Subject: servo motor for our robot axes

We build small industrial robots and need an AC servo motor with a holding brake and an encoder for a directly driven axis, sometimes vertical. We expect 20,000 a year. It is a mid-priced product: cost counts, but a failed axis costs us more.

Ratings are 750 W and 2.39 N m at 3,000 rpm, 7.1 N m for 3 s, and 4,500 rpm at most. Our 200 V three-phase drive gives 5 A continuously and 16 A at peak. The shaft must bear 392 N across it, 5 mm from its end, and 147 N along it, for 10,000 hours at 3,000 rpm.

The machine has an 80 mm square seat with a 70 H7 register 4 mm deep and four M6 threads on a 90 mm circle. The cap screws go in from the motor's side. The shaft end is 16 h6, 40 mm long, with an open keyway 5 wide, 3 deep and 30 long. Behind the seat we have 210 mm, within the same 80 mm square; on one side, cable outlets may stand out 20 mm. Mass is 5 kg at most.

With power off, the brake must hold 2.45 N m, and the shaft may rock no more than 1 degree. It is released by 24 V, of which we can spare 0.4 A.

The drive takes a male DE-9 plug with 5 V and three signal pairs. At switch-on, with the brake still on, it reads the rotor's pole position from these pairs for 0.1 s. After that it counts 2,048 lines a turn and an index. Power goes to a four-way plug, the brake to two 4.8 mm push-on terminals. Leads should be at least 200 mm long, and a 100 N tug on either must not reach the connections inside.

The motor works indoors at up to 40 C, bolted to a metal plate, without a fan. The winding must stay below 130 C and pass a 1,500 V insulation test.

## Design

**What the axis asks for**

The hardest load on the structure is the 392 N side load, 35 mm ahead of the mounting face. The torque that sizes the winding is 2.39 N m, all day and without a fan. The brake must hold slightly more than that at its worst friction, because a vertical axis falls if it slips.

**Eight lugs inside an 80 mm square**

A plain square body would block the M6 screws. Their 10 mm heads on the 90 mm circle reach in to a radius of 40 mm. So the body is a 79 mm round with four flats 46 mm wide at 80 mm across. The round passes the heads with 0.5 mm to spare, and the flats leave eight lugs for long screws.

The order from the front is flange, stator, rear bearing, brake, encoder. A brake between the bearings would put its dust beside the winding, and the rotor would have to come out to change a disc. Behind the rear bearing it can be reached from the back. The sections add up to 15 + 90 + 6 + 44.5 + 5 + 29 = 189.5 mm.

**2.39 N m from a 36 mm bore**

The stator stack is 72.1 mm across and 60 long. A 74 mm stack would give more torque, but the M4 screw holes lie 39.6 mm from the axis. They leave 1.4 mm of wall outside a 72 mm bore and only 0.4 outside 74.

The rotor is 35.1 mm across with a 0.45 mm gap. At 22 kPa of shear, a fair figure without a fan, it gives 22,000 × 2π × 0.01755² × 0.06 = 2.55 N m. It has eight poles against twelve teeth, which cog every 15 degrees. The magnets therefore stand in two rows turned 7.5 degrees, so that the rows cancel. At 4,500 rpm each 6.2 g magnet pulls outward with about 21 N. Adhesive and a glass-fibre wrap hold it.

I estimate 4.4 A at rated torque and 13.9 A at peak. With 0.79 ohm a phase cold and about 1.07 hot, the copper loses 3 × 4.4² × 1.07 = 62 W.

**A stator that opens for winding**

In a closed ring the slots open only 2 mm, less the insulating film. That is too narrow for a needle laying 0.85 mm wire tightly. Twelve separate teeth would wind easily, but the bore's roundness would then depend on twelve loose pieces. I choose M400-50A sheets cut as a chain: eleven hinges and one closing joint. The bonded stack opens 20 degrees at each hinge, is wound, rolls shut, and is held by the frame. The frame's shrink fit is 0.1 mm, of which 0.04 remains hot.

Polyester film 0.25 mm thick wraps each coil side and stands 2.5 mm out of the stack, so no coil side faces bare iron.

**Bearings that let the rotor in**

The bearing centres are 93.5 mm apart and the side load is 43 mm ahead of the front one. That bearing carries 392 × 136.5 / 93.5 = 572 N, the rear one 180 N. A wave washer adds about 60 N along the shaft to the 147. The equivalent load is 0.56 × 572 + 1.8 × 207 = 693 N, so a 6203 of 9.56 kN lasts about 14,500 hours at 3,000 rpm. A slimmer 6003, with some 6 kN, would last about 3,600.

The front bearing is the fixed one, held by a circlip on the shaft and a screwed retainer in the flange. The rear one, a 6202, slides against the washer. Its 35 mm outside passes the 36 mm stator bore, so the finished rotor goes in from the front. A 6203 there would not pass.

The shaft is C45. At the front circlip groove it sees 392 × 36.5 = 14.3 N m on 16.2 mm, or 34 MPa before the notch is counted. Tripled for the notch that is 103 MPa, against some 250 for C45 in rotating bending, so the side load is met.

**A brake for a 71 mm bore**

The brake is built from pieces on the rear bracket. Six springs of about 44 N press an armature on a friction disc, and the disc on an end plate. If the whole face rubbed, from 28 to 49 mm, the mean radius would be 19.3 mm. At a friction of 0.21 that holds 265 × 2 × 0.0193 × 0.21 = 2.1 N m, which is too little. Only a raised rim from 42 to 49 mm rubs, and it holds 2.5 N m at 0.21 and 4.2 at 0.35.

Wear of 0.2 mm takes 10 N off the springs. At 0.21 that would leave 255 × 2 × 0.0228 × 0.21 = 2.44 N m, and a vertical axis could drop. The disc must therefore be moulded from a phenolic brake lining, ordered with a friction on steel of at least 0.25, hot and worn. The model still names plain bakelite. With the lining it holds 255 × 2 × 0.0228 × 0.25 = 2.9 N m. With the same lining, the whole face would hold only 2.46.

Three collars set the 0.2 mm gap and stop the armature from turning. The disc slides on a square hub keyed to the shaft. The coil takes 0.32 A. I estimate its pull at 315 N, against 275 N of springs.

**Poles known before the shaft moves**

With the brake on, the drive cannot nudge the rotor to find its poles, so the encoder needs pole tracks as well as its lines. Six signals as pairs would need twelve pins, and the plug has nine. A small board therefore sends the pole tracks for the first 0.12 s and the counting signals after that.

A bare code disc on the motor shaft would have to be aligned on the line and would suffer from end float. A bought hollow-shaft unit with its own bearings avoids both. A spring plate ties its case to the base. At 4,500 rpm it gives 2,048 × 75 = 154 kHz, against its limit of 300.

**Processes for 20,000 a year**

Flange, rear bracket, encoder base and cover are A380 die castings, turned where they mate. Frame and brake housing have the same outline, so both are sawn from one 6063 extrusion and bored. Sheets, retainer and brake plates are stamped. Rotor cores, brake yoke and hub are sintered, which gives the cores' flats, the yoke's coil window and the hub's keyway without cutting. Outlets and seals are moulded.

**Leads and dirt**

The power lead carries a crimped ferrule that pulls against a shoulder in its outlet. The encoder lead is held by a saddle clamp on the encoder base. O-rings close the spigots, a gasket closes the power outlet, and a lip seal keeps brake dust from the encoder. The output end has only a narrow gap round the shaft.

**Order of assembly and service**

The wound stator is shrunk into the frame. The brake is built on the rear bracket. The phases are crimped through the open rear end, earth and brake are connected with the bracket alongside, and the bracket is closed. The wires are laid aside through the empty bore before the rotor goes in. Then follow through-bolts, brake hub, housing, base, encoder, board and cover.

Four screws open the encoder. The brake disc comes out from behind. The front bearing's retainer screws are inside, so changing that bearing means drawing the rotor.

**The brief, line by line**

- Machine seat: met, 80 mm square, pilot 70 h7 and 3 mm high, four 7 mm holes on 90 mm. Shaft end: met but for the first millimetre ahead of the face, which is still 17 mm across and lies inside the register. Question to the buyer: will 39 mm of 16 h6 do?
- Length: met, 189.5 mm of 210. Outlets: met, 16 mm of 20.
- Mass: met, about 4 kg of 5 by estimate.
- Rated and peak torque, top speed, drive current: to be tested; the estimates meet them.
- Bearing life: met by calculation, about 14,500 hours. Grease life is to be tested.
- Brake torque: to be tested; the calculation meets it only once the lining replaces the bakelite. Worn by 0.2 mm, the brake holds 2.9 N m at the lining's lowest friction of 0.25, which leaves 0.45 N m for dust and weak springs. At 0.21 nothing would be left and a vertical axis could drop, so the lining's friction is to be tested hot, worn and dusty before release. The disc must also be changed before the gap outgrows the hot coil's pull, at a wear limit still to be tested. It lies below 0.2 mm: across the 0.4 mm gap then left, the coil at 110 C pulls about 240 N, against 255 N of springs. A stronger coil or a gap that can be reset must be worked out before release.
- Brake current: met, 0.32 A of 0.4.
- Rock with the brake on: to be tested. I estimate 0.8 degrees at nominal sizes, from the notches, hub and key. The general tolerance of 0.2 mm either way on notches and collars can add 0.4 / 28.5 rad, another 0.8 degrees. Its 0.1 mm on the keyways of hub and shaft can add 1 degree or more each, so all four need closer limits.
- Line count and plugs: met, 2,048 lines, male DE-9, four-way plug, two 4.8 mm terminals.
- Pole position at switch-on: to be tested; 0.12 s against the 0.1 needed leaves little for the timer's spread.
- Leads: met, over 220 mm against 200. The 100 N tug is to be tested.
- Winding below 130 C: to be tested; I estimate 110 C in a 40 C room. There is no temperature sensor, so the drive must guard against overload.
- 1,500 V: to be tested on every motor.
- Price: not costed.

The weak spot I accept is the unsealed output end. Still open are the brake's rock, its gap that cannot be adjusted as the lining wears, and the frame's thin wall beside the screw holes, 0.9 mm at the front mouth. The shrink fit puts up to 0.13 / 72 × 70,000 = 126 MPa on the frame before the holes are counted, and 6063-T6 yields near 170, so that wall must be worked out.

design.py (build123d, millimetres) builds the pieces and their assembly, and ends with product, the parts list, where each made piece names the folder of its shop programs. Its other words: bodies: what moves as one, the first standing still; joins: how the copies of a body hold; joints: a tree, each at 0 in the pose drawn; after: joints that move first; flexible: thin and springy; stops: copies that meet at the end of a range; springs: their two ends; cables: drawn only; order: each copy with the way it comes from, and how far; show: about six seconds of the product at work; stands: false if it is held, hung or bolted down; mounted: what a wall, door or bench holds; in_place: wound, tied or threaded where it sits; yearly: how many are made in a year; spec: the ratings, loads, sizes and flows of such a product; drives: what moves each axis; tools: tool points with their payload; tolerances: datums, sizes and fits that matter, by piece. Part 1 of 3:

FILE: design.py
"""AC servo motor, 750 W, 200 V, with spring-applied holding brake and optical incremental encoder.

Each piece has z along the shaft, toward the load, and y toward the cable outlets. Stations (Z_...) count from the flange face.
"""
import math
from functools import cache

from build123d import *


# Body section
SIDE = 80
FLAT = 46  # width of the four flats
WAIST = 79  # round between the flats; clears the heads of the mounting screws
EDGE_R, ROOT_R = 1.5, 3
LUG = (18.2, 35.2)  # long screws run in the lugs beside each flat
LEFT, RIGHT = -1, 1  # left lugs: through-bolts and cover screws; right lugs: housing screws

# Stations
Z_PLATE = -8
Z_FRAME = -15
Z_BRACKET = -105
Z_HOUSING = -111
Z_BASE = -155.5
Z_COVER = -160.5
Z_END = -189.5

# Screw holes, ISO 273 medium
CLEAR = {3: 3.4, 4: 4.5}
PITCH = {2.5: 0.45, 3: 0.5, 4: 0.7}
CORE = {3: 2.5, 4: 3.3}
POINT = math.tan(math.radians(31))  # a 118 degree drill point, as depth over radius

# Castings and fits
STOCK = 0.5  # machining stock
DRAFT = 1.5  # outside walls
LEAD = 0.5  # lead-in chamfers
FRONT_BORE, BORE = 72, 71  # stator seat; all spigots behind it
SPIGOT_L, SPIGOT_PLAY, SPIGOT_WALL = 4.5, 0.04, 3
CORD, GLAND_W, GLAND_DEPTH, GLAND_AT = 1.5, 2, 1.2, 1.1  # O-rings and their grooves

# Front flange: 80 mm servo flange, pilot 70 h7, four M6 on 90
CORNER_R = 6
PILOT_D, PILOT_H, PILOT_ID = 70, 3, 66.6
MOUNT_PCD, MOUNT_D = 90, 7
RECESS_DEPTH = 3.5
BOSS_D, BOSS_H = 50, 2.5
SHAFT_HOLE = 18
FLANGE_WEB, FLANGE_RIB_R, FLANGE_RIB = 3, 28.5, (11, 2.6)
LUG_CORE_D, LEAD_CORE_D, LUG_CORE_DEPTH = 4.6, 3.2, 9.5
SIDE_CORE, SIDE_CORE_D = (12.5, 37), 3.2
CAST_R = 0.6  # inside corners of the castings
BOLT_DRILL, BOLT_TAP = 11.5, 9.8  # depths

# Bearings, ISO 15: bore, outside, width, inner ring's outside
FRONT_BEARING = (17, 40, 12, 24.4)
REAR_BEARING = (15, 35, 11, 21.4)
Z_FRONT_BEARING = -14
Z_REAR_BEARING = -107
NIP = 0.17  # the outer ring stands proud of its hub by more than its width and the seat's depth may stray
CREEP_AT, CREEP_DEPTH = 4, 1.3  # groove for the O-ring that keeps the rear bearing from creeping in its seat
RETAINER_OD, RETAINER_ID, RETAINER_T, RETAINER_PCD = 61, 33, 1.9, 51
RETAINER_DRILL, RETAINER_TAP = 8.2, 7.2  # depths
WAVE_OD, WAVE_ID, WAVE_T, WAVE_H, WAVE_FREE = 34.6, 29, 0.4, 1.7, 3.1  # drawn at its working height; 45 N a mm
TRIO = (30, 150, 270)  # angles of all three-screw patterns

# Stator
TEETH = 12
Z_STACK, STACK_L, SHEET = -88, 60, 0.5
STATOR_BORE, SHRINK = 36, 0.1  # the hot frame gives up 0.06 of the shrink fit
TOOTH_W, SLOT_FLOOR, SHOE_ROOT, SHOE_TIP, SLOT_OPEN = 5.6, 31.5, 19.6, 18.6, 2
HINGE_T, HINGE_HOLE, TONGUE = 0.5, 0.8, 0.6
SLIT = 0.02  # the cuts are sheared and have no width
PEG_R, PEG_D, PEG_L = 33.3, 1.6, 3
LINER_T, LINER_R, LINER_CUFF, LINER_LAP, FLAP_PLAY = 0.25, 0.25, 2.5, 4, 0.02
CAP_WALL, CAP_T, CAP_R, CAP_CHEEK = 1.2, 3.3, 0.8, 7.3
END_TURN, COIL_GAP = 3.6, 1.1  # four layers of film lie in the gap
JOINT_R, JOINT_L, JOINT_W, JOINT_H = 25.7, 9, 4.6, 3.2
JOINT_TEETH = {"U": 0, "V": 4, "W": 2, "star": 9}

# Rotor
POLES, SKEW = 8, 7.5
AIR_GAP, WRAP_T = 0.45, 0.25
CORE_AF, CORE_BORE, CORE_PRESS = 28, 20, 0.03  # about H6/p5: a light press, as the sintered cores hardly stretch
MAGNET_W, MAGNET_EDGE = 10.6, 1.1
ROW_L = STACK_L / 2
ROTOR_D = STATOR_BORE - 2 * AIR_GAP
PUTTY = (5, 2, 1.5)

# Shaft: end 16 h6 x 40
SHAFT_D, SHAFT_OUT = 16, 40
Z_SHAFT_STEP = 1
KEYWAY_W, KEYWAY_DEPTH, KEYWAY_L = 5, 3, 30  # open-ended, for a 5 x 5 key to DIN 6885
KEYWAY_TURN = -50
COLLAR_D, SPACER_D, NECK_D, HUB_SEAT_D, STUB_D = 23, 19, 14, 12, 8
Z_STUB, Z_TAIL = -156, -178.5
CENTRE_D = 2.5  # centre holes
CLIP_T, CLIP_SLOT = 1, 1.1  # DIN 471
FRONT_CLIP = (16.2, 3.8, 2.3)  # groove, lug, back
HUB_CLIP = (11.5, 3.3, 1.8)
KEY_W, KEY_L, KEY_SHAFT, KEY_HUB = 4, 10, 2.5, 1.8  # DIN 6885

# Frame and power outlet
Z_OUTLET = -103
WIRE_SLOT = (14, 5.6, 5.8)  # across, along, ahead of the cable
OUTLET_SCREW = (11.5, 4.5)  # across, ahead of the cable
OUTLET_W, OUTLET_BACK, OUTLET_FRONT, OUTLET_T = 31, 8.5, 11, 3
HOOD_W, HOOD_H = 16.6, 8
TURRET_D, TURRET_H, OUTLET_WALL = 15.6, 16, 2
TURRET_RINGS, RING_H, RING_STEP = 3, 2.6, 0.35
POWER_D = 7
TURRET_BORE, TURRET_LIP = 9.2, 1.5
BUSH_L, BUSH_SQUEEZE = 3, 0.15  # on the cable and in the turret
FERRULE_AF, FERRULE_T, FERRULE_D, FERRULE_L, CRIMP = 10, 0.8, 8.2, 4, 0.4
GASKET, GASKET_T, GASKET_SEAT = (18.2, 17.6), 1.8, 1.4
SPOUT_WALL, SPOUT_L, STOOL_WALL, STOOL_GAP = 0.8, 5.8, 1.4, 150

# Rear bracket
BRACKET_WEB, BRACKET_HUB_D, BRACKET_HOLE = 3, 41, 26
BRAKE_BOSS_H, BOSS_R = 8, 4
BRACKET_RIB_R, BRACKET_RIB_L = 26.5, 15
BOLT_SINK_D, BOLT_SINK = 7.5, 4.2
EARTH_R, EARTH_ANGLE, EARTH_FACE_D = 27.5, 210, 8
HUB_SHORT = 1  # the hub stops short of the bearing's face, clear of the coils
LEAD_HOLE_R, LEAD_HOLE_D, LEAD_ANGLE = 23.6, 5, 305
LEAD_SLEEVE_BORE, LEAD_SLEEVE_L = 3.8, 6
BRAKE_SOCKET, BRAKE_SOCKET_R, BRAKE_SOCKET_ANGLE = (6, 8, 4.8), 27, 348

# Brake
YOKE_D, YOKE_L, YOKE_BORE, YOKE_PLAY = 65, 25, 17, 0.2
WINDOW_ID, WINDOW_OD, WINDOW_DEPTH = 31, 48, 20
YOKE_LEAD_R, YOKE_LEAD_D = 21.8, 4
BRAKE_PCD = 57
BRAKE_GAP = 0.2
ARMATURE_T, DISC_T, PLATE_T = 4.5, 5, 2.8
DISC_D, PLATE_D, PLATE_BORE = 49, 68, 28
LINING_ID, DISC_RELIEF, DISC_STOCK = 42, 0.5, 0.2  # only the rim rubs: 265 N on two faces at 22.8 mm hold 2.5 N m even at a friction of 0.21
SPACER_OD, SPACER_ID, NOTCH_PLAY, NOTCH_SPARE, NOTCH_STOCK = 7, 4.2, 0.1, 0.5, 0.2
SPACER_PILOT_D, SPACER_PILOT_L, SPACER_SEAT = 5.4, 1.5, 2  # the seats have the size of the springs' pockets
SPRINGS, SPRING_OD, SPRING_WIRE, SPRING_COILS, SPRING_FREE = 6, 5, 0.9, 11, 21.2
POCKET_D, POCKET_DEPTH = 5.5, 16
HUB_AF, HUB_R, HUB_L, HUB_PLAY, HUB_LEAD = 19, 2, 12, 0.05, 0.4
HUB_MILLED, HUB_STOCK = 6, 0.2  # the half that drives the disc is milled to size
Z_YOKE_FACE = Z_HOUSING - YOKE_L
Z_ARMATURE = Z_YOKE_FACE - BRAKE_GAP - ARMATURE_T
Z_DISC = Z_ARMATURE - DISC_T
Z_END_PLATE = Z_DISC - PLATE_T
Z_HUB = Z_ARMATURE - 1 - HUB_L
Z_KEY = Z_HUB + HUB_L / 2 + 0.2

# Encoder; heights count rearward from the pad of the base
PAD_H, BASE_WEB, BASE_HOLE = 1.5, 3.5, 10
SEAL_D, SEAL_L, SEAL_SEAT, SEAL_HUB_D, SEAL_FLOOR = 14, 4, 4.3, 20, 1  # shaft seal 8 x 14 x 4
HOUSING_SINK_D, HOUSING_SINK = 6, 3.2
UNIT_D, UNIT_FOOT, UNIT_H = 37, 2.3, 12.8  # the encoder's case
UNIT_HUB_D, UNIT_COLLAR_D, UNIT_COLLAR, SET_SCREW_H = 12, 16, (13, 17), 15
TETHER_PCD, TETHER_T, TETHER_W, TETHER_SLOT = 46, 0.3, 12, (6, 3.2)  # its spring plate
SET_SCREW_ANGLES = (0, 90)
POST_R, POST_ANGLES, POST_AF, POST_STUD = 24, (40, 140, 230, 310), 5.5, 6  # the board fits one way only
BOARD_D, BOARD_FLAT, BOARD_T, BOARD_HOLE, BOARD_H = 58, 24, 1.6, 3.2, 18
SOCKET_Y, SOCKET, SOCKET_PITCH, PLUG_GRIP = 20, (4.5, 4.1, 4.25), 1.25, 0.06  # JST GH: width beyond the outer ways, depth, height
SADDLE_Y, SADDLE_SCREWS, SADDLE_W, SADDLE_T, SADDLE_H = 28.5, 16.6, 6, 0.8, 5.2  # squeezes the sheath by 0.8
Z_PAD = Z_COVER - PAD_H

# Encoder cover and outlet
COVER_L = Z_COVER - Z_END
COVER_END, COVER_DRAFT, COVER_EDGE = 3, 1, 1.2
SCREW_POCKET, SCREW_POCKET_R = 9, 3.1
SIGNAL_D, SIGNAL_AT = 6, 4.5  # cable, and its place behind the cover's rim
GROMMET_W, GROMMET_H, GROMMET_L = 22, 9, 10
GROMMET_RIBS, GROMMET_GROOVE = 3, (0.8, 0.4)  # width and depth between the ribs
DOVETAIL = (11, 14)  # at the skin and inside
GROMMET_SQUEEZE, GROMMET_HOLE = 0.45, 5.5

# Labels: along, across, station of the middle; left blank
LABEL_T = 0.15
RATING_LABEL, SERIAL_LABEL, ENCODER_LABEL = (21, 33, -59.5), (10, 26, -80), (11, 28, -177.5)

# Plugs: DE-9 to IEC 60807-3, and a 2 x 2 nylon power plug
DSUB_FLANGE, DSUB_SHELL, DSUB_SCREWS, DSUB_PITCH = (30.8, 12.5), (17.7, 9.1, 6), 25, (2.77, 2.84)
DSUB_HOOD = (32, 13.5, 35)
DSUB_CLIP = (5.5, 3, 0.6)  # width, reach over the hood, thickness
DSUB_INSERT, HOOD_SINK, HOOD_THREAD = 3, 1.2, (2.5, 8)
PLUG_BODY, PLUG_PITCH, PLUG_NOSE = (14, 13), 6, 9
FOOT = (Align.CENTER, Align.CENTER, Align.MIN)
HANG = (Align.CENTER, Align.CENTER, Align.MAX)


def slope(length, angle):
    return length * math.tan(math.radians(angle))


def polar(radius, angle):
    return (radius * math.cos(math.radians(angle)), radius * math.sin(math.radians(angle)))


def trio(pcd):
    return [polar(pcd / 2, angle) for angle in TRIO]


def lugs(hand):
    x, y = hand * LUG[0], LUG[1]
    return [(x, y), (-y, x), (-x, -y), (y, -x)]


def level(points, z):
    return [(x, y, z) for x, y in points]


def rounded_outline(points, plane=Plane.XY):
    """A closed outline; a third number rounds that corner."""
    with BuildSketch(plane) as sketch:
        Polygon(*[p[:2] for p in points], align=None)
        for u, v, radius in (p for p in points if len(p) == 3):
            fillet(sketch.vertices().sort_by_distance((u, v, 0))[0], radius)
    return sketch.sketch


def half_section(points):
    """Radii and heights, to revolve about z."""
    return rounded_outline(points, Plane.XZ)


def body_section(z=0.0):
    with BuildSketch(Plane.XY.offset(z)) as section:
        Circle(WAIST / 2)
        Rectangle(SIDE, FLAT)
        Rectangle(FLAT, SIDE)
        fillet(section.vertices().filter_by(lambda v: abs(math.hypot(v.X, v.Y) - WAIST / 2) < 0.01), ROOT_R)
        fillet(section.vertices().filter_by(lambda v: abs(abs(v.X) + abs(v.Y) - (SIDE + FLAT) / 2) < 0.01), EDGE_R)
    return section.sketch


def cast_foot(r, z, way):
    """Where a cast spigot of that radius rises from the face at z, with a fillet."""
    return [(r + CAST_R + 0.1, z - way * STOCK), (r + CAST_R + 0.1, z), (r, z, CAST_R)]


def spigot(bore, z, way):
    """A spigot's turned contour, from its tip to its root on the face at z."""
    r, tip = (bore - SPIGOT_PLAY) / 2, z + way * SPIGOT_L
    return [(r - 0.3, tip), (r, tip - way * LEAD), (r, z)]


def spigot_stock(bore, z, way):
    """All that the lathe takes off a spigot and the face round it."""
    contour = spigot(bore, z, way)
    tip, inside = contour[0][1], bore / 2 - SPIGOT_WALL - 2
    return half_section([(inside, tip), *contour, (SIDE, z), (SIDE, tip + way * 2), (inside, tip + way * 2)])


def gland(bore, z, way):
    root, a, b = bore / 2 - GLAND_DEPTH, z + way * GLAND_AT, z + way * (GLAND_AT + GLAND_W)
    return half_section([(root, a), (bore / 2, a), (bore / 2, b), (root, b)])


def bore_stock(contour):
    return half_section([(0, contour[0][1]), *contour, (0, contour[-1][1])])


def blind_tapped(size, tap, drill):
    """A tapped hole along +z, with the rest of its drilled hole."""
    r = CORE[size] / 2
    with BuildPart() as hole:
        revolve(half_section([(0, -1), (size / 2, -1), (size / 2, tap), (r, tap), (r, drill), (0, drill + r * POINT)]), Axis.Z)
    return hole.part


# ---- Front flange: origin on the mounting face
Z_FLANGE_HUB = Z_FRONT_BEARING + NIP
Z_FLANGE_SEAT = Z_FRONT_BEARING + FRONT_BEARING[2]
RETAINER_SCREWS = [polar(RETAINER_PCD / 2, 90 * k) for k in range(4)]
Z_FLANGE_POCKET = -RECESS_DEPTH - FLANGE_WEB
FLANGE_SEAT = [(FRONT_BEARING[1] / 2 + LEAD, Z_FLANGE_HUB), (FRONT_BEARING[1] / 2, Z_FLANGE_HUB + LEAD), (FRONT_BEARING[1] / 2, Z_FLANGE_SEAT), (16, Z_FLANGE_SEAT)]
FLANGE_MOUTH = [(SHAFT_HOLE / 2 + 1, BOSS_H), (SHAFT_HOLE / 2, BOSS_H - 1), (SHAFT_HOLE / 2, -1)]
FLANGE_PILOT = [(PILOT_D / 2 - 0.3, PILOT_H), (PILOT_D / 2, PILOT_H - 0.3), (PILOT_D / 2, 0)]


@cache
def flange_casting():
    tip, hub, inner = Z_FRAME - SPIGOT_L - STOCK, Z_FLANGE_HUB - STOCK, FRONT_BORE / 2 - SPIGOT_WALL
    seat, rim, boss = FRONT_BEARING[1] / 2 - STOCK, PILOT_ID / 2, BOSS_D / 2
    with BuildPart() as casting:
        with BuildSketch(Plane.XY.offset(Z_PLATE)):
            RectangleRounded(SIDE, SIDE, CORNER_R)
        extrude(amount=STOCK - Z_PLATE, taper=DRAFT)
        extrude(body_section(Z_PLATE), amount=Z_FRAME - STOCK - Z_PLATE, taper=DRAFT)
        revolve(half_section([(0, 0), *cast_foot(PILOT_D / 2 + STOCK + 0.2, STOCK, 1), (PILOT_D / 2 + STOCK, PILOT_H + STOCK), (0, PILOT_H + STOCK)]), Axis.Z)  # pilot
        revolve(half_section([(0, Z_FRAME), *cast_foot(FRONT_BORE / 2 + STOCK + 0.2, Z_FRAME - STOCK, -1), (FRONT_BORE / 2 + STOCK, tip), (0, tip)]), Axis.Z)  # spigot
        revolve(half_section([(0, BOSS_H), (boss - 0.2, BOSS_H, 2.5), (boss + 0.3, -RECESS_DEPTH, 1.5), (rim - 0.3, -RECESS_DEPTH, 1), (rim + 0.1, PILOT_H + 1), (0, PILOT_H + 1)]), Axis.Z, mode=Mode.SUBTRACT)  # front recess
        revolve(half_section([(0, hub), (boss - 0.8, hub), (boss - 0.4, Z_FLANGE_POCKET, 1.5), (inner - 0.4, Z_FLANGE_POCKET, 1), (inner, tip), (0, tip)]), Axis.Z, mode=Mode.SUBTRACT)  # room round the hub
        with BuildSketch(Plane.XY.offset(Z_FLANGE_POCKET + 0.5)):  # ribs
            with PolarLocations(FLANGE_RIB_R, 4, 45):
                Rectangle(*FLANGE_RIB)
        extrude(amount=Z_FLANGE_HUB + 1 - Z_FLANGE_POCKET - 0.5, taper=3)
        with BuildSketch(Plane.XY.offset(Z_FLANGE_POCKET + 0.5)):  # bosses for the retainer's screws
            with Locations(*RETAINER_SCREWS):
                Circle(BOSS_R)
        extrude(amount=hub - Z_FLANGE_POCKET - 0.5, taper=3)
        revolve(half_section([(0, 0), (16.7, 0, 0.8), (17, Z_FLANGE_SEAT - STOCK), (seat - 0.5, Z_FLANGE_SEAT - STOCK, 0.8), (seat, hub), (0, hub)]), Axis.Z, mode=Mode.SUBTRACT)  # bearing and circlip
        with BuildSketch(Plane.XY.offset(Z_FRAME - STOCK)):  # cores that thin the lugs
            with Locations(*lugs(RIGHT)):
                Circle(LUG_CORE_D / 2)
            with Locations(*lugs(LEFT)):
                Circle(LEAD_CORE_D / 2)
            with PolarLocations(0, 4), Locations((-SIDE_CORE[0], SIDE_CORE[1]), SIDE_CORE):
                Circle(SIDE_CORE_D / 2)
        extrude(amount=LUG_CORE_DEPTH, taper=DRAFT, mode=Mode.SUBTRACT)
        with BuildSketch(Plane.XY.offset(Z_PLATE)):
            with PolarLocations(MOUNT_PCD / 2, 4, 45):
                Circle(MOUNT_D / 2 - 0.7)
        extrude(amount=STOCK - Z_PLATE, taper=-2, mode=Mode.SUBTRACT)
    return casting.part


def make_front_flange():
    with BuildPart() as flange:
        add(flange_casting())
        revolve(spigot_stock(FRONT_BORE, Z_FRAME, -1), Axis.Z, mode=Mode.SUBTRACT)
        revolve(gland(FRONT_BORE, Z_FRAME, -1), Axis.Z, mode=Mode.SUBTRACT)
        with Locations((0, 0, Z_FLANGE_HUB)):
            Cylinder(RETAINER_OD / 2 + 1.5, SPIGOT_L + 3, align=HANG, mode=Mode.SUBTRACT)  # hub face
        revolve(bore_stock(FLANGE_SEAT), Axis.Z, mode=Mode.SUBTRACT)
        revolve(half_section([(30, PILOT_H), *FLANGE_PILOT, (SIDE, 0), (SIDE, PILOT_H + 2), (30, PILOT_H + 2)]), Axis.Z, mode=Mode.SUBTRACT)
        revolve(bore_stock(FLANGE_MOUTH), Axis.Z, mode=Mode.SUBTRACT)
        with PolarLocations(MOUNT_PCD / 2, 4, 45):
            Cylinder(MOUNT_D / 2, -Z_PLATE, align=HANG, mode=Mode.SUBTRACT)
        with Locations(*level(lugs(LEFT), Z_FRAME)):
            add(blind_tapped(4, BOLT_TAP, BOLT_DRILL), mode=Mode.SUBTRACT)
        with Locations(*level(RETAINER_SCREWS, Z_FLANGE_HUB)):
            add(blind_tapped(3, RETAINER_TAP, RETAINER_DRILL), mode=Mode.SUBTRACT)
    return flange.part


# ---- Frame and brake housing, both from one extrusion: origin on the front face
FRAME_L = Z_FRAME - Z_BRACKET
HOUSING_L = Z_HOUSING - Z_BASE
EXTRUDED_BORE = 70


def tube_bore(length, front, step=None):
    middle = [(front / 2, step), (BORE / 2, step)] if step else []
    return [(front / 2 + LEAD, 0), (front / 2, -0.9), *middle, (BORE / 2, 0.9 - length), (BORE / 2 + LEAD, -length)]


FRAME_BORE = tube_bore(FRAME_L, FRONT_BORE, Z_STACK - Z_FRAME)
HOUSING_BORE = tube_bore(HOUSING_L, BORE)


def extrusion_section():
    with BuildSketch() as section:
        add(body_section())
        Circle(EXTRUDED_BORE / 2, mode=Mode.SUBTRACT)
        with Locations(*lugs(LEFT), *lugs(RIGHT)):
            Circle(CLEAR[4] / 2, mode=Mode.SUBTRACT)
    return section.sketch


def make_frame():
    top = Plane((0, SIDE / 2, Z_OUTLET - Z_FRAME), x_dir=(-1, 0, 0), z_dir=(0, 1, 0))
    with BuildPart() as frame:
        extrude(extrusion_section(), amount=-FRAME_L)
        revolve(bore_stock(FRAME_BORE), Axis.Z, mode=Mode.SUBTRACT)
        with BuildSketch(top):
            with Locations((0, WIRE_SLOT[2])):
                SlotOverall(*WIRE_SLOT[:2])
            with Locations(*[(side * OUTLET_SCREW[0], OUTLET_SCREW[1]) for side in (-1, 1)]):
                Circle(3 / 2)
        extrude(amount=-10, mode=Mode.SUBTRACT)
    return frame.part


def make_brake_housing():
    with BuildPart() as housing:
        extrude(extrusion_section(), amount=-HOUSING_L)
        revolve(bore_stock(HOUSING_BORE), Axis.Z, mode=Mode.SUBTRACT)
    return housing.part


# ---- Rear bracket: origin on the rear face of its rim, which is also the brake's seat
BRACKET_RIM = Z_BRACKET - Z_HOUSING
BRACKET_HUB = Z_REAR_BEARING + REAR_BEARING[2] - HUB_SHORT - Z_HOUSING
BRACKET_FLOOR = Z_REAR_BEARING - WAVE_H - Z_HOUSING
BRACKET_SEAT = [(REAR_BEARING[1] / 2 + LEAD, BRACKET_HUB), (REAR_BEARING[1] / 2, BRACKET_HUB - LEAD), (REAR_BEARING[1] / 2, BRACKET_FLOOR), (BRACKET_HOLE / 2, BRACKET_FLOOR), (BRACKET_HOLE / 2, -1)]
BRAKE_SEAT = [(YOKE_D / 2 + 0.3, -SPIGOT_L), (YOKE_D / 2, 0.3 - SPIGOT_L), (YOKE_D / 2, 0), (BRACKET_HOLE / 2 - 1, 0)]
CREEP_R, CREEP_GROOVE = REAR_BEARING[1] / 2 + CREEP_DEPTH, Z_REAR_BEARING + CREEP_AT - Z_HOUSING
EARTH, EARTH_FACE = polar(EARTH_R, EARTH_ANGLE), BRAKE_BOSS_H - STOCK
LEAD_HOLE = polar(LEAD_HOLE_R, LEAD_ANGLE)


@cache
def bracket_casting():
    front, back, inner = BRACKET_RIM + SPIGOT_L + STOCK, -SPIGOT_L - STOCK, BORE / 2 - SPIGOT_WALL
    outer, seat, hub = BORE / 2 + STOCK, REAR_BEARING[1] / 2 - STOCK, BRACKET_HUB_D / 2
    with BuildPart() as casting:
        extrude(body_section(-STOCK), amount=BRACKET_RIM + 2 * STOCK, taper=DRAFT)
        revolve(half_section([(0, back), (outer, back), *cast_foot(outer + 0.2, -STOCK, -1)[::-1], *cast_foot(outer + 0.2, BRACKET_RIM + STOCK, 1), (outer, front), (0, front)]), Axis.Z)  # both spigots
        revolve(half_section([(0, BRACKET_WEB), (inner - 0.4, BRACKET_WEB, 1.5), (inner, front), (0, front)]), Axis.Z, mode=Mode.SUBTRACT)
        revolve(half_section([(0, -STOCK), (YOKE_D / 2 - STOCK - 0.3, -STOCK, 0.8), (YOKE_D / 2 - STOCK, back), (0, back)]), Axis.Z, mode=Mode.SUBTRACT)
        revolve(half_section([(0, 1), (hub + 2, 1), (hub + 2, BRACKET_WEB), (hub + 0.4, BRACKET_WEB, 1), (hub, BRACKET_HUB + STOCK), (0, BRACKET_HUB + STOCK)]), Axis.Z)  # bearing hub
        with BuildSketch(Plane.XY.offset(BRACKET_WEB - 0.5)):  # ribs that take the brake's screws and the earth screw
            with PolarLocations(BRACKET_RIB_R, 3, TRIO[0]):
                Rectangle(BRACKET_RIB_L, 2 * BOSS_R)
            with PolarLocations(BRACKET_RIB_R, 1, EARTH_ANGLE):
                Rectangle(BRACKET_RIB_L, 2 * BOSS_R - 1)
        extrude(amount=BRAKE_BOSS_H - BRACKET_WEB + 0.5, taper=3)
        revolve(half_section([(0, BRACKET_FLOOR + STOCK), (seat - 0.5, BRACKET_FLOOR + STOCK, 0.8), (seat, BRACKET_HUB + STOCK), (0, BRACKET_HUB + STOCK)]), Axis.Z, mode=Mode.SUBTRACT)
    return casting.part


def make_rear_bracket():
    with BuildPart() as bracket:
        add(bracket_casting())
        for z, way in ((BRACKET_RIM, 1), (0, -1)):
            revolve(spigot_stock(BORE, z, way), Axis.Z, mode=Mode.SUBTRACT)
            revolve(gland(BORE, z, way), Axis.Z, mode=Mode.SUBTRACT)
        with Locations((0, 0, BRACKET_HUB)):
            Cylinder(BRACKET_HUB_D, 2, align=FOOT, mode=Mode.SUBTRACT)
        revolve(bore_stock(BRACKET_SEAT), Axis.Z, mode=Mode.SUBTRACT)
        revolve(bore_stock([(CREEP_R, CREEP_GROOVE), (CREEP_R, CREEP_GROOVE + GLAND_W)]), Axis.Z, mode=Mode.SUBTRACT)
        revolve(bore_stock(BRAKE_SEAT), Axis.Z, mode=Mode.SUBTRACT)
        with Locations((*EARTH, EARTH_FACE)):  # cut through the paint: the earth lug lies on bright metal
            Cylinder(EARTH_FACE_D / 2, 2 * STOCK, align=FOOT, mode=Mode.SUBTRACT)
        with BuildSketch():
            with Locations(*lugs(LEFT)):
                Circle(CLEAR[4] / 2)
            with Locations(*lugs(RIGHT), EARTH):
                Circle(3 / 2)
            with Locations(*trio(BRAKE_PCD)):
                Circle(4 / 2)
            with Locations(LEAD_HOLE):
                Circle(LEAD_HOLE_D / 2)
        extrude(amount=BRAKE_BOSS_H, mode=Mode.SUBTRACT)
        with Locations(*lugs(LEFT)):
            Cylinder(BOLT_SINK_D / 2, BOLT_SINK, align=FOOT, mode=Mode.SUBTRACT)
    return bracket.part


# ---- Encoder base: origin on the rear face of its rim
BASE_RIM = Z_BASE - Z_COVER
BASE_BOSS = 3.5
PAD = [((BORE - 0.1) / 2 - 0.3, -PAD_H), ((BORE - 0.1) / 2, 0.3 - PAD_H), ((BORE - 0.1) / 2, 0)]
SEAL_HUB = SEAL_SEAT + SEAL_FLOOR - PAD_H
SEAL_BORE = [(SEAL_D / 2 + LEAD, -PAD_H), (SEAL_D / 2, LEAD - PAD_H), (SEAL_D / 2, SEAL_SEAT - PAD_H), (BASE_HOLE / 2, SEAL_SEAT - PAD_H), (BASE_HOLE / 2, SEAL_HUB + 1)]
# Tapped holes in the pad, as seen from the rear
TETHER_SCREWS = [(side * TETHER_PCD / 2, 0) for side in (-1, 1)]
POSTS = [polar(POST_R, angle) for angle in POST_ANGLES]
SADDLE_HOLES = [(side * SADDLE_SCREWS / 2, SADDLE_Y) for side in (-1, 1)]
PAD_HOLES = [(-x, y) for x, y in TETHER_SCREWS + POSTS + SADDLE_HOLES]


@cache
def base_casting():
    front, back, inner, outer = BASE_RIM + SPIGOT_L + STOCK, -PAD_H - STOCK, BORE / 2 - SPIGOT_WALL, BORE / 2 + STOCK
    with BuildPart() as casting:
        extrude(body_section(-STOCK), amount=BASE_RIM + 2 * STOCK, taper=DRAFT)
        revolve(half_section([(0, back), (outer, back), *cast_foot(outer + 0.2, -STOCK, -1)[::-1], *cast_foot(outer + 0.2, BASE_RIM + STOCK, 1), (outer, front), (0, front)]), Axis.Z)  # pad and spigot
        revolve(half_section([(0, BASE_WEB - PAD_H), (inner - 0.4, BASE_WEB - PAD_H, 1.5), (inner, front), (0, front)]), Axis.Z, mode=Mode.SUBTRACT)
        with BuildSketch(Plane.XY.offset(BASE_WEB - PAD_H - 0.5)):  # bosses for the screws in the pad
            with Locations(*PAD_HOLES):
                Circle(BOSS_R - 0.5)
        extrude(amount=BASE_BOSS + 0.5, taper=3)
        with BuildSketch(Plane.XY.offset(BASE_WEB - PAD_H)):  # hub of the shaft seal
            Circle(SEAL_HUB_D / 2)
        extrude(amount=SEAL_HUB + PAD_H - BASE_WEB, taper=3)
    return casting.part


def make_encoder_base():
    with BuildPart() as base:
        add(base_casting())
        revolve(spigot_stock(BORE, BASE_RIM, 1), Axis.Z, mode=Mode.SUBTRACT)
        revolve(gland(BORE, BASE_RIM, 1), Axis.Z, mode=Mode.SUBTRACT)
        revolve(half_section([(0, -PAD_H), *PAD, (SIDE, 0), (SIDE, -PAD_H - 2), (0, -PAD_H - 2)]), Axis.Z, mode=Mode.SUBTRACT)
        revolve(bore_stock(SEAL_BORE), Axis.Z, mode=Mode.SUBTRACT)
        with BuildSketch(Plane.XY.offset(-PAD_H)):
            with Locations(*lugs(RIGHT)):
                Circle(CLEAR[3] / 2)
            with Locations(*lugs(LEFT), *PAD_HOLES):
                Circle(3 / 2)
        extrude(amount=BASE_WEB + BASE_BOSS, mode=Mode.SUBTRACT)
        with Locations(*lugs(RIGHT)):
            Cylinder(HOUSING_SINK_D / 2, HOUSING_SINK, align=FOOT, mode=Mode.SUBTRACT)
    return base.part


# ---- Encoder cover: origin on its rim
COVER_REGISTER = [(BORE / 2 + 0.3, 0), (BORE / 2, -0.3), (BORE / 2, -PAD_H - 0.5), (BORE / 2 - 2, -PAD_H - 0.5)]
COVER_ROOM = BORE / 2 - 0.3


def dovetail(z, low, high, more=0.0):
    """The notch for the encoder outlet, between two heights."""
    half = lambda y: more + (DOVETAIL[0] + (DOVETAIL[1] - DOVETAIL[0]) * (SIDE / 2 - y) / (SIDE / 2 - COVER_ROOM)) / 2
    return rounded_outline([(-half(low), low), (half(low), low), (half(high), high), (-half(high), high)], Plane.XY.offset(z))


@cache
def cover_casting():
    floor = COVER_END - COVER_L
    with BuildPart() as casting:
        extrude(body_section(STOCK), amount=-COVER_L - STOCK, taper=COVER_DRAFT)
        fillet(casting.edges().group_by(Axis.Z)[0], COVER_EDGE - 0.4)
        revolve(half_section([(0, STOCK), (COVER_ROOM, STOCK), (COVER_ROOM - slope(STOCK - floor, DRAFT), floor, 2), (0, floor)]), Axis.Z, mode=Mode.SUBTRACT)
        with BuildSketch(Plane.XY.offset(SCREW_POCKET - COVER_L)):
            with PolarLocations(0, 4), Locations((SCREW_POCKET_R - LUG[0], LUG[1] - SCREW_POCKET_R)):
                RectangleRounded(14, 14, SCREW_POCKET_R, align=(Align.MAX, Align.MIN))
        extrude(amount=-SCREW_POCKET - 1, taper=-DRAFT, mode=Mode.SUBTRACT)
        extrude(dovetail(-GROMMET_L, COVER_ROOM - 2, SIDE / 2 + 1), amount=GROMMET_L + 1, taper=-DRAFT, mode=Mode.SUBTRACT)
    return casting.part


def make_encoder_cover():
    with BuildPart() as cover:
        add(cover_casting())
        Cylinder(SIDE, 2, align=FOOT, mode=Mode.SUBTRACT)
        revolve(bore_stock(COVER_REGISTER), Axis.Z, mode=Mode.SUBTRACT)
        with Locations(*lugs(LEFT)):
            Cylinder(CLEAR[3] / 2, COVER_L - SCREW_POCKET, align=HANG, mode=Mode.SUBTRACT)
    return cover.part


def make_encoder_outlet():
    """Origin on the cover's rim, on the motor's axis."""
    top = SIDE / 2
    with BuildPart() as outlet:
        with BuildSketch(Plane.XZ.offset(-top)):
            with Locations((0, -GROMMET_L / 2)):
                RectangleRounded(GROMMET_W, GROMMET_L, 2)
        extrude(amount=-GROMMET_H)
        fillet(outlet.edges().group_by(Axis.Y)[-1], 1.2)
        for k in range(1, GROMMET_RIBS):
            with BuildSketch(Plane.XZ.offset(-top - GROMMET_H * k / GROMMET_RIBS)):
                with Locations((0, -GROMMET_L / 2)):
                    Rectangle(2 * GROMMET_W, 2 * GROMMET_L)
                    RectangleRounded(GROMMET_W - 2 * GROMMET_GROOVE[1], GROMMET_L - 2 * GROMMET_GROOVE[1], 2 - GROMMET_GROOVE[1], mode=Mode.SUBTRACT)
            extrude(amount=GROMMET_GROOVE[0] / 2, both=True, mode=Mode.SUBTRACT)
        loft([dovetail(z, BORE / 2 + 0.2, top, GROMMET_SQUEEZE + slope(GROMMET_L + z, DRAFT)) for z in (-GROMMET_L - GROMMET_SQUEEZE, 0)])  # squeezed in the notch
        with Locations(Location((0, top, -SIGNAL_AT), (90, 0, 0))):
            Cylinder(GROMMET_HOLE / 2, 3 * GROMMET_H, mode=Mode.SUBTRACT)
    return outlet.part


# ---- Power outlet: origin under the cable on the frame's top, z up, y toward the flange
GASKET_Y = (OUTLET_FRONT - OUTLET_BACK) / 2
HOOD_Y = OUTLET_FRONT / 2 - 1.4
BUSH_H = TURRET_H - TURRET_LIP - BUSH_L
SHOULDER_H = BUSH_H - FERRULE_L  # the ferrule's flange pulls against this shoulder
FERRULE_H = SHOULDER_H - FERRULE_T


def make_power_outlet():
    rings = []
    for k in range(TURRET_RINGS):
        r, high = TURRET_D / 2 - RING_STEP * k, TURRET_H - RING_H * (TURRET_RINGS - 1 - k)
        rings += [(r, high - RING_H if k else OUTLET_T), (r - 0.1, high, 0.2 if high < TURRET_H else 1.2)]
    with BuildPart() as outlet:
        with BuildSketch():
            with Locations((0, GASKET_Y)):
                RectangleRounded(OUTLET_W, OUTLET_FRONT + OUTLET_BACK, 3.5)
        extrude(amount=OUTLET_T, taper=2)
        with BuildSketch(Plane.XY.offset(OUTLET_T)):
            with Locations((0, HOOD_Y)):
                RectangleRounded(HOOD_W, OUTLET_FRONT + 2, 2.5)
        extrude(amount=HOOD_H - OUTLET_T, taper=2)
        fillet(outlet.edges().group_by(Axis.Z)[-1], 1)
        revolve(half_section([(0, OUTLET_T), *rings, (0, TURRET_H)]), Axis.Z)
        with BuildSketch():  # room for the wires
            with Locations((0, HOOD_Y)):
                RectangleRounded(HOOD_W - 2 * OUTLET_WALL + 0.2, OUTLET_FRONT - 1.6, 1.2)
        extrude(amount=HOOD_H - OUTLET_WALL, taper=2, mode=Mode.SUBTRACT)
        with BuildSketch():  # seat of the gasket
            with Locations((0, GASKET_Y)):
                RectangleRounded(GASKET[0] + 0.2, GASKET[1] + 0.2, 2)
        extrude(amount=GASKET_SEAT, mode=Mode.SUBTRACT)
        with BuildSketch(Plane.XY.offset(SHOULDER_H)):  # keeps the ferrule from turning
            RegularPolygon(FERRULE_AF / 2 + 0.1, 6, major_radius=False)
        extrude(amount=-SHOULDER_H, taper=-1, mode=Mode.SUBTRACT)
        lip = TURRET_H - TURRET_LIP
        revolve(bore_stock([(TURRET_BORE / 2 + 0.1, SHOULDER_H), (TURRET_BORE / 2, lip), (POWER_D / 2 + 0.3, lip), (POWER_D / 2 + 0.2, TURRET_H)]), Axis.Z, mode=Mode.SUBTRACT)
        with Locations(*[(side * OUTLET_SCREW[0], OUTLET_SCREW[1]) for side in (-1, 1)]):
            Cylinder(CLEAR[3] / 2, OUTLET_T, align=FOOT, mode=Mode.SUBTRACT)
    return outlet.part


def make_outlet_gasket():
    """Seals the outlet, lines the frame's slot with a spout, and holds the ferrule up on a stool."""
    long, wide, ahead = WIRE_SLOT
    with BuildPart() as gasket:
        with BuildSketch():
            with Locations((0, GASKET_Y)):
                RectangleRounded(*GASKET, 2)
        extrude(amount=GASKET_T)
        with BuildSketch():
            with Locations((0, ahead)):
                SlotOverall(long, wide)
        extrude(amount=-SPOUT_L, taper=0.5)
        stool, top = FERRULE_AF / 2, FERRULE_H + BUSH_SQUEEZE
        wall = half_section([(stool - STOOL_WALL, GASKET_T), (stool, GASKET_T), (stool - 0.1, top), (stool - STOOL_WALL + 0.1, top)])
        revolve(wall.rotate(Axis.Z, 90 + STOOL_GAP / 2), Axis.Z, 360 - STOOL_GAP)  # open toward the spout
        with BuildSketch(Plane.XY.offset(-SPOUT_L)):
            with Locations((0, ahead)):
                SlotOverall(long - 2 * SPOUT_WALL - 0.2, wide - 2 * SPOUT_WALL - 0.2)
        extrude(amount=SPOUT_L + GASKET_T, taper=-0.5, mode=Mode.SUBTRACT)
        mouth = gasket.faces().filter_by_position(Axis.Z, GASKET_T, GASKET_T).sort_by(SortBy.AREA)[-1].inner_wires().sort_by(Axis.Y)[-1]
        fillet(mouth.edges(), 0.8)
    return gasket.part


def make_cable_bush():
    r, bore = TURRET_BORE / 2 + BUSH_SQUEEZE, POWER_D / 2 - BUSH_SQUEEZE
    with BuildPart() as bush:
        revolve(half_section([(bore, 0), (r + 0.05, 0), (r, BUSH_L, 0.5), (bore, BUSH_L)]), Axis.Z)
    return bush.part


def make_cable_ferrule():
    """Crimped on the lead's sheath with a bead that bites into it."""
    outer, inner, middle = FERRULE_D / 2, POWER_D / 2, FERRULE_T + FERRULE_L / 2
    bead = lambda r: [(r, middle - 1), (r - CRIMP, middle - 0.5), (r - CRIMP, middle + 0.5), (r, middle + 1)]
    with BuildPart() as ferrule:
        with BuildSketch():
            RegularPolygon(FERRULE_AF / 2, 6, major_radius=False)
            Circle(inner, mode=Mode.SUBTRACT)
        extrude(amount=FERRULE_T)
        revolve(half_section([(outer, FERRULE_T), *bead(outer), (outer, FERRULE_T + FERRULE_L), (inner, FERRULE_T + FERRULE_L), *bead(inner)[::-1], (inner, FERRULE_T)]), Axis.Z)
    return ferrule.part


def label(size):
    with BuildPart() as film:
        with BuildSketch():
            RectangleRounded(size[1], size[0], 1)
        extrude(amount=LABEL_T)
    return film.part


def make_rating_label():
    return label(RATING_LABEL)


def make_serial_label():
    return label(SERIAL_LABEL)


def make_encoder_label():
    return label(ENCODER_LABEL)


# ---- Stator: a tooth points along +x
HALF_PITCH = 180 / TEETH
STATOR_D = FRONT_BORE + SHRINK


def slot_side(x, gap):
    """Half the width at x of what keeps a gap from its neighbour."""
    return slope(x, HALF_PITCH) - gap / 2 / math.cos(math.radians(HALF_PITCH))


SHOE_W = slot_side(SHOE_TIP, SLOT_OPEN)


def tooth_section():
    flank = [(STATOR_BORE / 2 - 1.5, slot_side(STATOR_BORE / 2 - 1.5, SLOT_OPEN)), (SHOE_TIP, SHOE_W), (SHOE_ROOT, TOOTH_W / 2), (SLOT_FLOOR, TOOTH_W / 2), (SLOT_FLOOR, slot_side(SLOT_FLOOR, 0)), (SIDE / 2, slot_side(SIDE / 2, 0))]
    with BuildSketch() as tooth:
        Polygon(*[(x, -y) for x, y in flank], *flank[::-1], align=None)
        Circle(STATOR_D / 2, mode=Mode.INTERSECT)
        Circle(STATOR_BORE / 2, mode=Mode.SUBTRACT)
    return tooth.sketch


HINGE_R = STATOR_D / 2 - HINGE_T - HINGE_HOLE / 2
SLOT_CORNER_R = SLOT_FLOOR / math.cos(math.radians(HALF_PITCH))
CUT_END = HINGE_R - HINGE_HOLE / 2
TONGUE_R = (SLOT_CORNER_R + CUT_END) / 2
# Cuts through the yoke, along a slot's middle: eleven end at a hinge; the twelfth, with a tongue and groove, ends in a notch and parts the ring
HINGE_CUT = [(SLOT_CORNER_R - 0.3, 0), (CUT_END + 0.15, 0)]
CLOSING_CUT = [HINGE_CUT[0], (TONGUE_R - TONGUE, 0), (TONGUE_R, TONGUE), (TONGUE_R + TONGUE, 0), HINGE_CUT[1]]
CLOSING_ANGLE, *HINGE_ANGLES = [HALF_PITCH + 360 / TEETH * k for k in range(TEETH)]


def slit(cut):
    return rounded_outline([*[(x, y - SLIT / 2) for x, y in cut], *[(x, y + SLIT / 2) for x, y in cut[::-1]]])


def make_lamination():
    """A chain of twelve teeth. The bonded stack is opened 20 degrees at each hinge, which leaves the needle a lane 2.3 wide at the slot's floor
    and 8 at its mouth; it is wound so, rolled shut again, and held shut by the frame."""
    with BuildPart() as lamination:
        with BuildSketch():
            with PolarLocations(0, TEETH):
                add(tooth_section())
            with PolarLocations(PEG_R, TEETH):
                Circle(PEG_D / 2, mode=Mode.SUBTRACT)
            with Locations(*[Rot(0, 0, angle) for angle in HINGE_ANGLES]):
                add(slit(HINGE_CUT), mode=Mode.SUBTRACT)
                with Locations((HINGE_R, 0)):
                    Circle(HINGE_HOLE / 2, mode=Mode.SUBTRACT)
            with Locations(Rot(0, 0, CLOSING_ANGLE)):
                add(slit(CLOSING_CUT), mode=Mode.SUBTRACT)
                with Locations((STATOR_D / 2, 0)):
                    SlotCenterToCenter(STATOR_D - 2 * HINGE_R, HINGE_HOLE, mode=Mode.SUBTRACT)
        extrude(amount=SHEET)
    return lamination.part


COIL_IN, COIL_OUT = SHOE_ROOT + LINER_T, SLOT_FLOOR - LINER_T - 0.2  # clear of the film's creases
BOBBIN_W, BOBBIN_L = TOOTH_W + 2 * LINER_T, STACK_L + 2 * CAP_T
SHOE_SLOPE = (SHOE_W - TOOTH_W / 2) / (SHOE_ROOT - SHOE_TIP)


def make_tooth_insulator():
    """A saddle between the cuffs of two liners, with a cheek outside each end of them. Origin on the end face of the stack."""
    bore, wing = STATOR_BORE / 2 + 0.2, TOOTH_W / 2 + 0.6
    shoe = [(bore, wing), (SHOE_ROOT - (wing - TOOTH_W / 2) / SHOE_SLOPE, wing), (SHOE_ROOT, TOOTH_W / 2)]
    with BuildPart() as cap:
        with BuildSketch():
            with Locations(((SHOE_ROOT + SLOT_FLOOR) / 2, 0)):
                Rectangle(SLOT_FLOOR - SHOE_ROOT + CAP_WALL, TOOTH_W)
        extrude(amount=CAP_T, taper=1)
        fillet(cap.edges().filter_by(Axis.X).group_by(Axis.Z)[-1], CAP_R - LINER_T)
        extrude(rounded_outline([*[(x, -y) for x, y in shoe], *shoe[::-1]]), amount=CAP_CHEEK, taper=1)  # inner cheek
        with BuildSketch():  # outer cheek
            with Locations((SLOT_FLOOR + CAP_WALL / 2, 0)):
                Rectangle(CAP_WALL, 2 * slot_side(SLOT_FLOOR, COIL_GAP))
        extrude(amount=CAP_CHEEK, taper=1)
        with BuildSketch():  # foot of the peg
            with Locations((PEG_R - PEG_D / 4, 0)):
                Rectangle(2 * PEG_D, 2 * PEG_D)
        extrude(amount=CAP_WALL, taper=1)
        with BuildSketch():
            with Locations((PEG_R, 0)):
                Circle(PEG_D / 2 - 0.05)
        extrude(amount=-PEG_L, taper=1)
        with BuildSketch():  # the saddle is cored
            with Locations(((SHOE_ROOT + SLOT_FLOOR) / 2, 0)):
                RectangleRounded(SLOT_FLOOR - SHOE_ROOT - CAP_WALL / 2, TOOTH_W - 2 * CAP_WALL, 0.5)
        extrude(amount=CAP_T - CAP_WALL, taper=1, mode=Mode.SUBTRACT)
        fillet(cap.edges(Select.LAST).group_by(Axis.Z)[-1], 0.4)
    return cap.part


LINER_L = STACK_L + 2 * LINER_CUFF


def liner_line():
    """The film's outer face: long flap, shoe, tooth, slot floor, short flap."""
    long_gap, short_gap = 2 * FLAP_PLAY, 4 * FLAP_PLAY + 2 * LINER_T
    shoe = (TOOTH_W / 2 + SHOE_SLOPE * SHOE_ROOT - slot_side(0, long_gap)) / (SHOE_SLOPE + slope(1, HALF_PITCH))
    on_flap = lambda x, gap: (x, slot_side(x, gap))
    return [on_flap(COIL_OUT, long_gap), on_flap(shoe, long_gap), (SHOE_ROOT, TOOTH_W / 2), (SLOT_FLOOR, TOOTH_W / 2), on_flap(SLOT_FLOOR, short_gap), on_flap(COIL_OUT - LINER_LAP, short_gap)]


def make_slot_liner():
    """Film that lies on the iron and stands out of the stack at both ends. After winding its flaps are folded over each other,
    so that it shuts one side of a coil off from the iron, the next phase and the bore. Origin on the axis, halfway along the stack."""
    outer = [Vector(p) for p in liner_line()]
    normals = [(b - a).normalized().rotate(Axis.Z, 90) for a, b in zip(outer, outer[1:])]
    inner = [p + (m + n) * LINER_T / (1 + m.dot(n)) for p, m, n in zip(outer, normals[:1] + normals, normals + normals[-1:])]
    creased = lambda line, radius: [(p.X, p.Y, radius) if 0 < k < len(line) - 1 else (p.X, p.Y) for k, p in enumerate(line)]
    with BuildPart() as liner:
        extrude(rounded_outline(creased(outer, LINER_R + LINER_T) + creased(inner[::-1], LINER_R)), amount=LINER_L / 2, both=True)
    return liner.part


def make_coil():
    """Origin halfway along the stack."""
    with BuildPart() as coil:
        for x in (COIL_IN, COIL_OUT):
            with BuildSketch(Plane.YZ.offset(x)):
                RectangleRounded(2 * slot_side(x, COIL_GAP), BOBBIN_L + 2 * END_TURN, min(slot_side(x, COIL_GAP) - TOOTH_W / 2, END_TURN))
        loft(ruled=True)
        with BuildSketch(Plane.YZ.offset(COIL_IN)):
            RectangleRounded(BOBBIN_W, BOBBIN_L, CAP_R)
        extrude(amount=COIL_OUT - COIL_IN, mode=Mode.SUBTRACT)
    return coil.part


def make_lead_joint():
    with BuildPart() as joint:
        with BuildSketch(Plane.XZ):
            with Locations((0, -JOINT_H / 2)):
                RectangleRounded(JOINT_W, JOINT_H, 1)
        extrude(amount=JOINT_L / 2, both=True)
    return joint.part


# ---- Rotor
Z_COLLAR = Z_STACK + STACK_L
Z_REAR_SHOULDER = Z_REAR_BEARING + REAR_BEARING[2]
Z_HUB_SHOULDER = Z_HUB + HUB_L
SEAT_FIT, SLIP = 0.01, 0.02  # the top of k5 under the bearings, and about f7 under the hubs
# Steps from each end to the collar: diameter, the station of the shoulder that ends it, lead-in
SHAFT_FRONT = [(SHAFT_D, Z_SHAFT_STEP, 0.8), (FRONT_BEARING[0] + SEAT_FIT, Z_FRONT_BEARING, 0.3), (COLLAR_D, Z_COLLAR, LEAD)]
SHAFT_REAR = [(STUB_D - SLIP / 2, Z_STUB, LEAD), (HUB_SEAT_D - SLIP, Z_HUB_SHOULDER, LEAD), (NECK_D, Z_REAR_BEARING, 0.2), (REAR_BEARING[0] + SEAT_FIT, Z_REAR_SHOULDER, 0.3), (SPACER_D, Z_STACK, 0.3), (CORE_BORE + CORE_PRESS, Z_COLLAR, 0.4)]
SHAFT_GROOVES = [(FRONT_CLIP[0], Z_FLANGE_SEAT), (HUB_CLIP[0], Z_HUB - CLIP_SLOT)]
CENTRE_DEPTH = CENTRE_D / 2 / math.tan(math.radians(30))


def stepped(steps, z, way):
    contour = []
    for d, end, lead in steps:
        contour += [(d / 2 - lead, z), (d / 2, z + way * lead), (d / 2, end)]
        z = end
    return contour


def make_shaft():
    """Origin in the plane of the flange face."""
    front, rear = stepped(SHAFT_FRONT, SHAFT_OUT, -1), stepped(SHAFT_REAR, Z_TAIL, 1)
    with BuildPart() as shaft:
        revolve(half_section([(0, SHAFT_OUT - CENTRE_DEPTH), (CENTRE_D / 2, SHAFT_OUT), *front, *rear[::-1], (CENTRE_D / 2, Z_TAIL), (0, Z_TAIL + CENTRE_DEPTH)]), Axis.Z)
        for d, z in SHAFT_GROOVES:
            revolve(half_section([(d / 2, z), (d / 2 + 1, z), (d / 2 + 1, z + CLIP_SLOT), (d / 2, z + CLIP_SLOT)]), Axis.Z, mode=Mode.SUBTRACT)
        with BuildSketch(Plane.XZ.offset(KEY_SHAFT - HUB_SEAT_D / 2)):
            with Locations((0, Z_KEY)):
                SlotOverall(KEY_L, KEY_W, rotation=90)
        extrude(amount=-KEY_W, mode=Mode.SUBTRACT)
        with BuildSketch(Plane.XZ.offset(KEYWAY_DEPTH - SHAFT_D / 2)):
            with Locations((0, SHAFT_OUT)):
                SlotOverall(2 * KEYWAY_L, KEYWAY_W, rotation=90)
        extrude(amount=-KEYWAY_W, mode=Mode.SUBTRACT)
    return shaft.part


def octagon():
    with BuildSketch() as flats:
        RegularPolygon(CORE_AF / 2, POLES, major_radius=False, rotation=180 / POLES)
    return flats.sketch


def bored_through(d, length, lead=0.4):
    return [(d / 2 + lead, 0), (d / 2, lead), (d / 2, length - lead), (d / 2 + lead, length)]


def make_rotor_core():
    with BuildPart() as core:
        extrude(octagon(), amount=ROW_L)
        revolve(bore_stock(bored_through(CORE_BORE, ROW_L)), Axis.Z, mode=Mode.SUBTRACT)
    return core.part

def magnet_section():
    back, half = CORE_AF / 2, MAGNET_W / 2
    with BuildSketch() as loaf:
        with BuildLine():
            Polyline((back + MAGNET_EDGE, half), (back, half), (back, -half), (back + MAGNET_EDGE, -half))
            ThreePointArc((back + MAGNET_EDGE, -half), (ROTOR_D / 2 - WRAP_T, 0), (back + MAGNET_EDGE, half))
        make_face()
    return loaf.sketch


def make_magnet():
    with BuildPart() as magnet:
        extrude(magnet_section(), amount=ROW_L)
    return magnet.part


def make_magnet_wrap():
    with BuildPart() as wrap:
        with BuildSketch():
            Circle(ROTOR_D / 2)
            add(octagon(), mode=Mode.SUBTRACT)
            with PolarLocations(0, POLES):
                add(magnet_section(), mode=Mode.SUBTRACT)
        extrude(amount=ROW_L)
    return wrap.part


def make_balance_putty():
    with BuildPart() as putty:
        with BuildSketch():
            SlotOverall(*PUTTY[:2], rotation=90)
        extrude(amount=PUTTY[2])
        fillet(putty.edges().group_by(Axis.Z)[-1], 0.7)
    return putty.part


def ball(bore, outside):
    """The balls' radius."""
    return 0.15 * (outside - bore)


def inner_ring(bore, outside, width, land):
    with BuildPart() as ring:
        revolve(half_section([(bore / 2, 0, 0.6), (land / 2, 0), (land / 2, width), (bore / 2, width, 0.6)]), Axis.Z)
        with Locations((0, 0, width / 2)):
            Torus((bore + outside) / 4, ball(bore, outside) + 0.02, mode=Mode.SUBTRACT)  # raceway
    return ring.part


def outer_ring(bore, outside, width, land):
    """With its balls and seals."""
    r, seal, inside = outside / 2, outside / 2 - 3, land / 2 + 0.2
    with BuildPart() as ring:
        revolve(half_section([(inside, 0.3), (seal, 0.3), (seal, 0), (r, 0, 0.6), (r, width, 0.6), (seal, width), (seal, width - 0.3), (inside, width - 0.3)]), Axis.Z)
        with Locations((0, 0, width / 2)):
            Torus((bore + outside) / 4, ball(bore, outside))
    return ring.part


def make_front_bearing_inner():
    return inner_ring(*FRONT_BEARING)


def make_front_bearing_outer():
    return outer_ring(*FRONT_BEARING)


def make_rear_bearing_inner():
    return inner_ring(*REAR_BEARING)


def make_rear_bearing_outer():
    return outer_ring(*REAR_BEARING)


def make_bearing_retainer():
    with BuildPart() as retainer:
        with BuildSketch():
            Circle(RETAINER_OD / 2)
            Circle(RETAINER_ID / 2, mode=Mode.SUBTRACT)
            with Locations(*RETAINER_SCREWS):
                Circle(CLEAR[3] / 2, mode=Mode.SUBTRACT)
        extrude(amount=RETAINER_T)
    return retainer.part


def make_wave_washer():
    wave, turns = (WAVE_H - WAVE_T) / 2, [math.radians(10 * i) for i in range(36)]
    rims = [Edge.make_spline([(d / 2 * math.cos(a), d / 2 * math.sin(a), wave + wave * math.cos(3 * a)) for a in turns], periodic=True) for d in (WAVE_ID, WAVE_OD)]
    with BuildPart() as washer:
        extrude(Face.make_surface_from_curves(*rims), amount=WAVE_T, dir=(0, 0, 1))
    return washer.part


def circlip(groove, lug, back, hole=1.7, wide=3.4, gap=3.3):
    inner, across = groove / 2, gap / 2 + wide / 2
    with BuildPart() as ring:
        with BuildSketch() as flat:
            with Locations((0, 0.2 * back)):
                Circle(inner + 0.8 * back)
            with Locations((-across, -0.6 * inner), (across, -0.6 * inner)):
                Rectangle(wide, inner + lug, align=(Align.CENTER, Align.MAX))
            Circle(inner + lug, mode=Mode.INTERSECT)
            Circle(inner, mode=Mode.SUBTRACT)
            Rectangle(gap, inner + 2 * lug, align=(Align.CENTER, Align.MAX), mode=Mode.SUBTRACT)
            fillet(flat.vertices(), 0.15 * back)
            down = math.sqrt((inner + lug - hole) ** 2 - across**2)
            with Locations((-across, -down), (across, -down)):
                Circle(hole / 2, mode=Mode.SUBTRACT)
        extrude(amount=CLIP_T)
    return ring.part


def make_bearing_circlip():
    return circlip(*FRONT_CLIP)


def make_hub_circlip():
    return circlip(*HUB_CLIP)


def make_key():
    with BuildPart() as key:
        with BuildSketch():
            SlotOverall(KEY_L, KEY_W)
        extrude(amount=KEY_W)
        chamfer(key.faces().sort_by(Axis.Z)[0].edges() + key.faces().sort_by(Axis.Z)[-1].edges(), 0.2)
    return key.part


def o_ring(bore):
    with BuildPart() as ring:
        Torus(bore / 2 - CORD / 2, CORD / 2)
    return ring.part


def make_flange_o_ring():
    return o_ring(FRONT_BORE)


def make_housing_o_ring():
    return o_ring(BORE)


def make_bearing_o_ring():
    return o_ring(REAR_BEARING[1] + 2 * CORD)


def make_shaft_seal():
    """Its lip faces the brake."""
    r, lip, wall = SEAL_D / 2 + 0.1, STUB_D / 2 - 0.15, 1
    with BuildPart() as seal:
        revolve(half_section([(r, 0), (r, SEAL_L - 0.4), (r - 0.3, SEAL_L), (r - wall, SEAL_L), (r - wall, wall), (lip + 1.3, wall), (lip + 0.7, SEAL_L - wall), (lip, SEAL_L - 1.5 * wall), (lip + 0.6, 0)]), Axis.Z)
    return seal.part


# ---- Brake: each piece stands on its rear face
SPRING_PLACES = [polar(BRAKE_PCD / 2, 360 / SPRINGS * k) for k in range(SPRINGS)]
SPRING_L = POCKET_DEPTH + BRAKE_GAP
SPACER_L = BRAKE_GAP + ARMATURE_T + DISC_T
BRAKE_COIL_L = WINDOW_DEPTH - 1
NOTCH_W = SPACER_OD + NOTCH_PLAY
YOKE_LEAD = polar(YOKE_LEAD_R, LEAD_ANGLE)


def make_brake_yoke():
    r = (YOKE_D - YOKE_PLAY) / 2
    with BuildPart() as yoke:
        Cylinder(r, YOKE_L, align=FOOT)
        with BuildSketch():
            Circle(WINDOW_OD / 2)
            Circle(WINDOW_ID / 2, mode=Mode.SUBTRACT)
        extrude(amount=WINDOW_DEPTH, mode=Mode.SUBTRACT)
        with BuildSketch():
            Circle(YOKE_BORE / 2)
            with Locations(*trio(BRAKE_PCD)):
                Circle(CLEAR[4] / 2)
            with Locations(YOKE_LEAD):
                Circle(YOKE_LEAD_D / 2)
        extrude(amount=YOKE_L, mode=Mode.SUBTRACT)
        with Locations(*SPRING_PLACES):
            Cylinder(POCKET_D / 2, POCKET_DEPTH, align=FOOT, mode=Mode.SUBTRACT)
        with Locations(*trio(BRAKE_PCD)):  # seats of the collars
            Cylinder(POCKET_D / 2, SPACER_SEAT, align=FOOT, mode=Mode.SUBTRACT)
    return yoke.part


def tube(outside, inside, length):
    with BuildPart() as ring:
        with BuildSketch():
            Circle(outside / 2)
            Circle(inside / 2, mode=Mode.SUBTRACT)
        extrude(amount=length)
    return ring.part


def make_brake_coil():
    return tube(WINDOW_OD - 0.1, WINDOW_ID + 0.1, BRAKE_COIL_L)


def make_lead_sleeve():
    return tube(LEAD_HOLE_D, LEAD_SLEEVE_BORE, LEAD_SLEEVE_L)


def make_brake_spring():
    return tube(SPRING_OD, SPRING_OD - 2 * SPRING_WIRE, SPRING_L)


COLLAR_PILOT = [(SPACER_PILOT_D / 2 - 0.2, SPACER_L + SPACER_PILOT_L), (SPACER_PILOT_D / 2, SPACER_L + SPACER_PILOT_L - 0.2), (SPACER_PILOT_D / 2, SPACER_L), (SPACER_OD / 2, SPACER_L)]


def make_brake_collar():
    with BuildPart() as collar:
        revolve(half_section([(SPACER_ID / 2, SPACER_L + SPACER_PILOT_L), *COLLAR_PILOT, (SPACER_OD / 2, 0), (SPACER_ID / 2, 0)]), Axis.Z)
    return collar.part


def notches(width):
    """They ride on the collars; being radial, they centre the armature without binding."""
    with BuildSketch() as slots:
        with PolarLocations(BRAKE_PCD / 2 - NOTCH_SPARE + 3, 3, TRIO[0]):
            SlotCenterToCenter(6, width)
    return slots.sketch
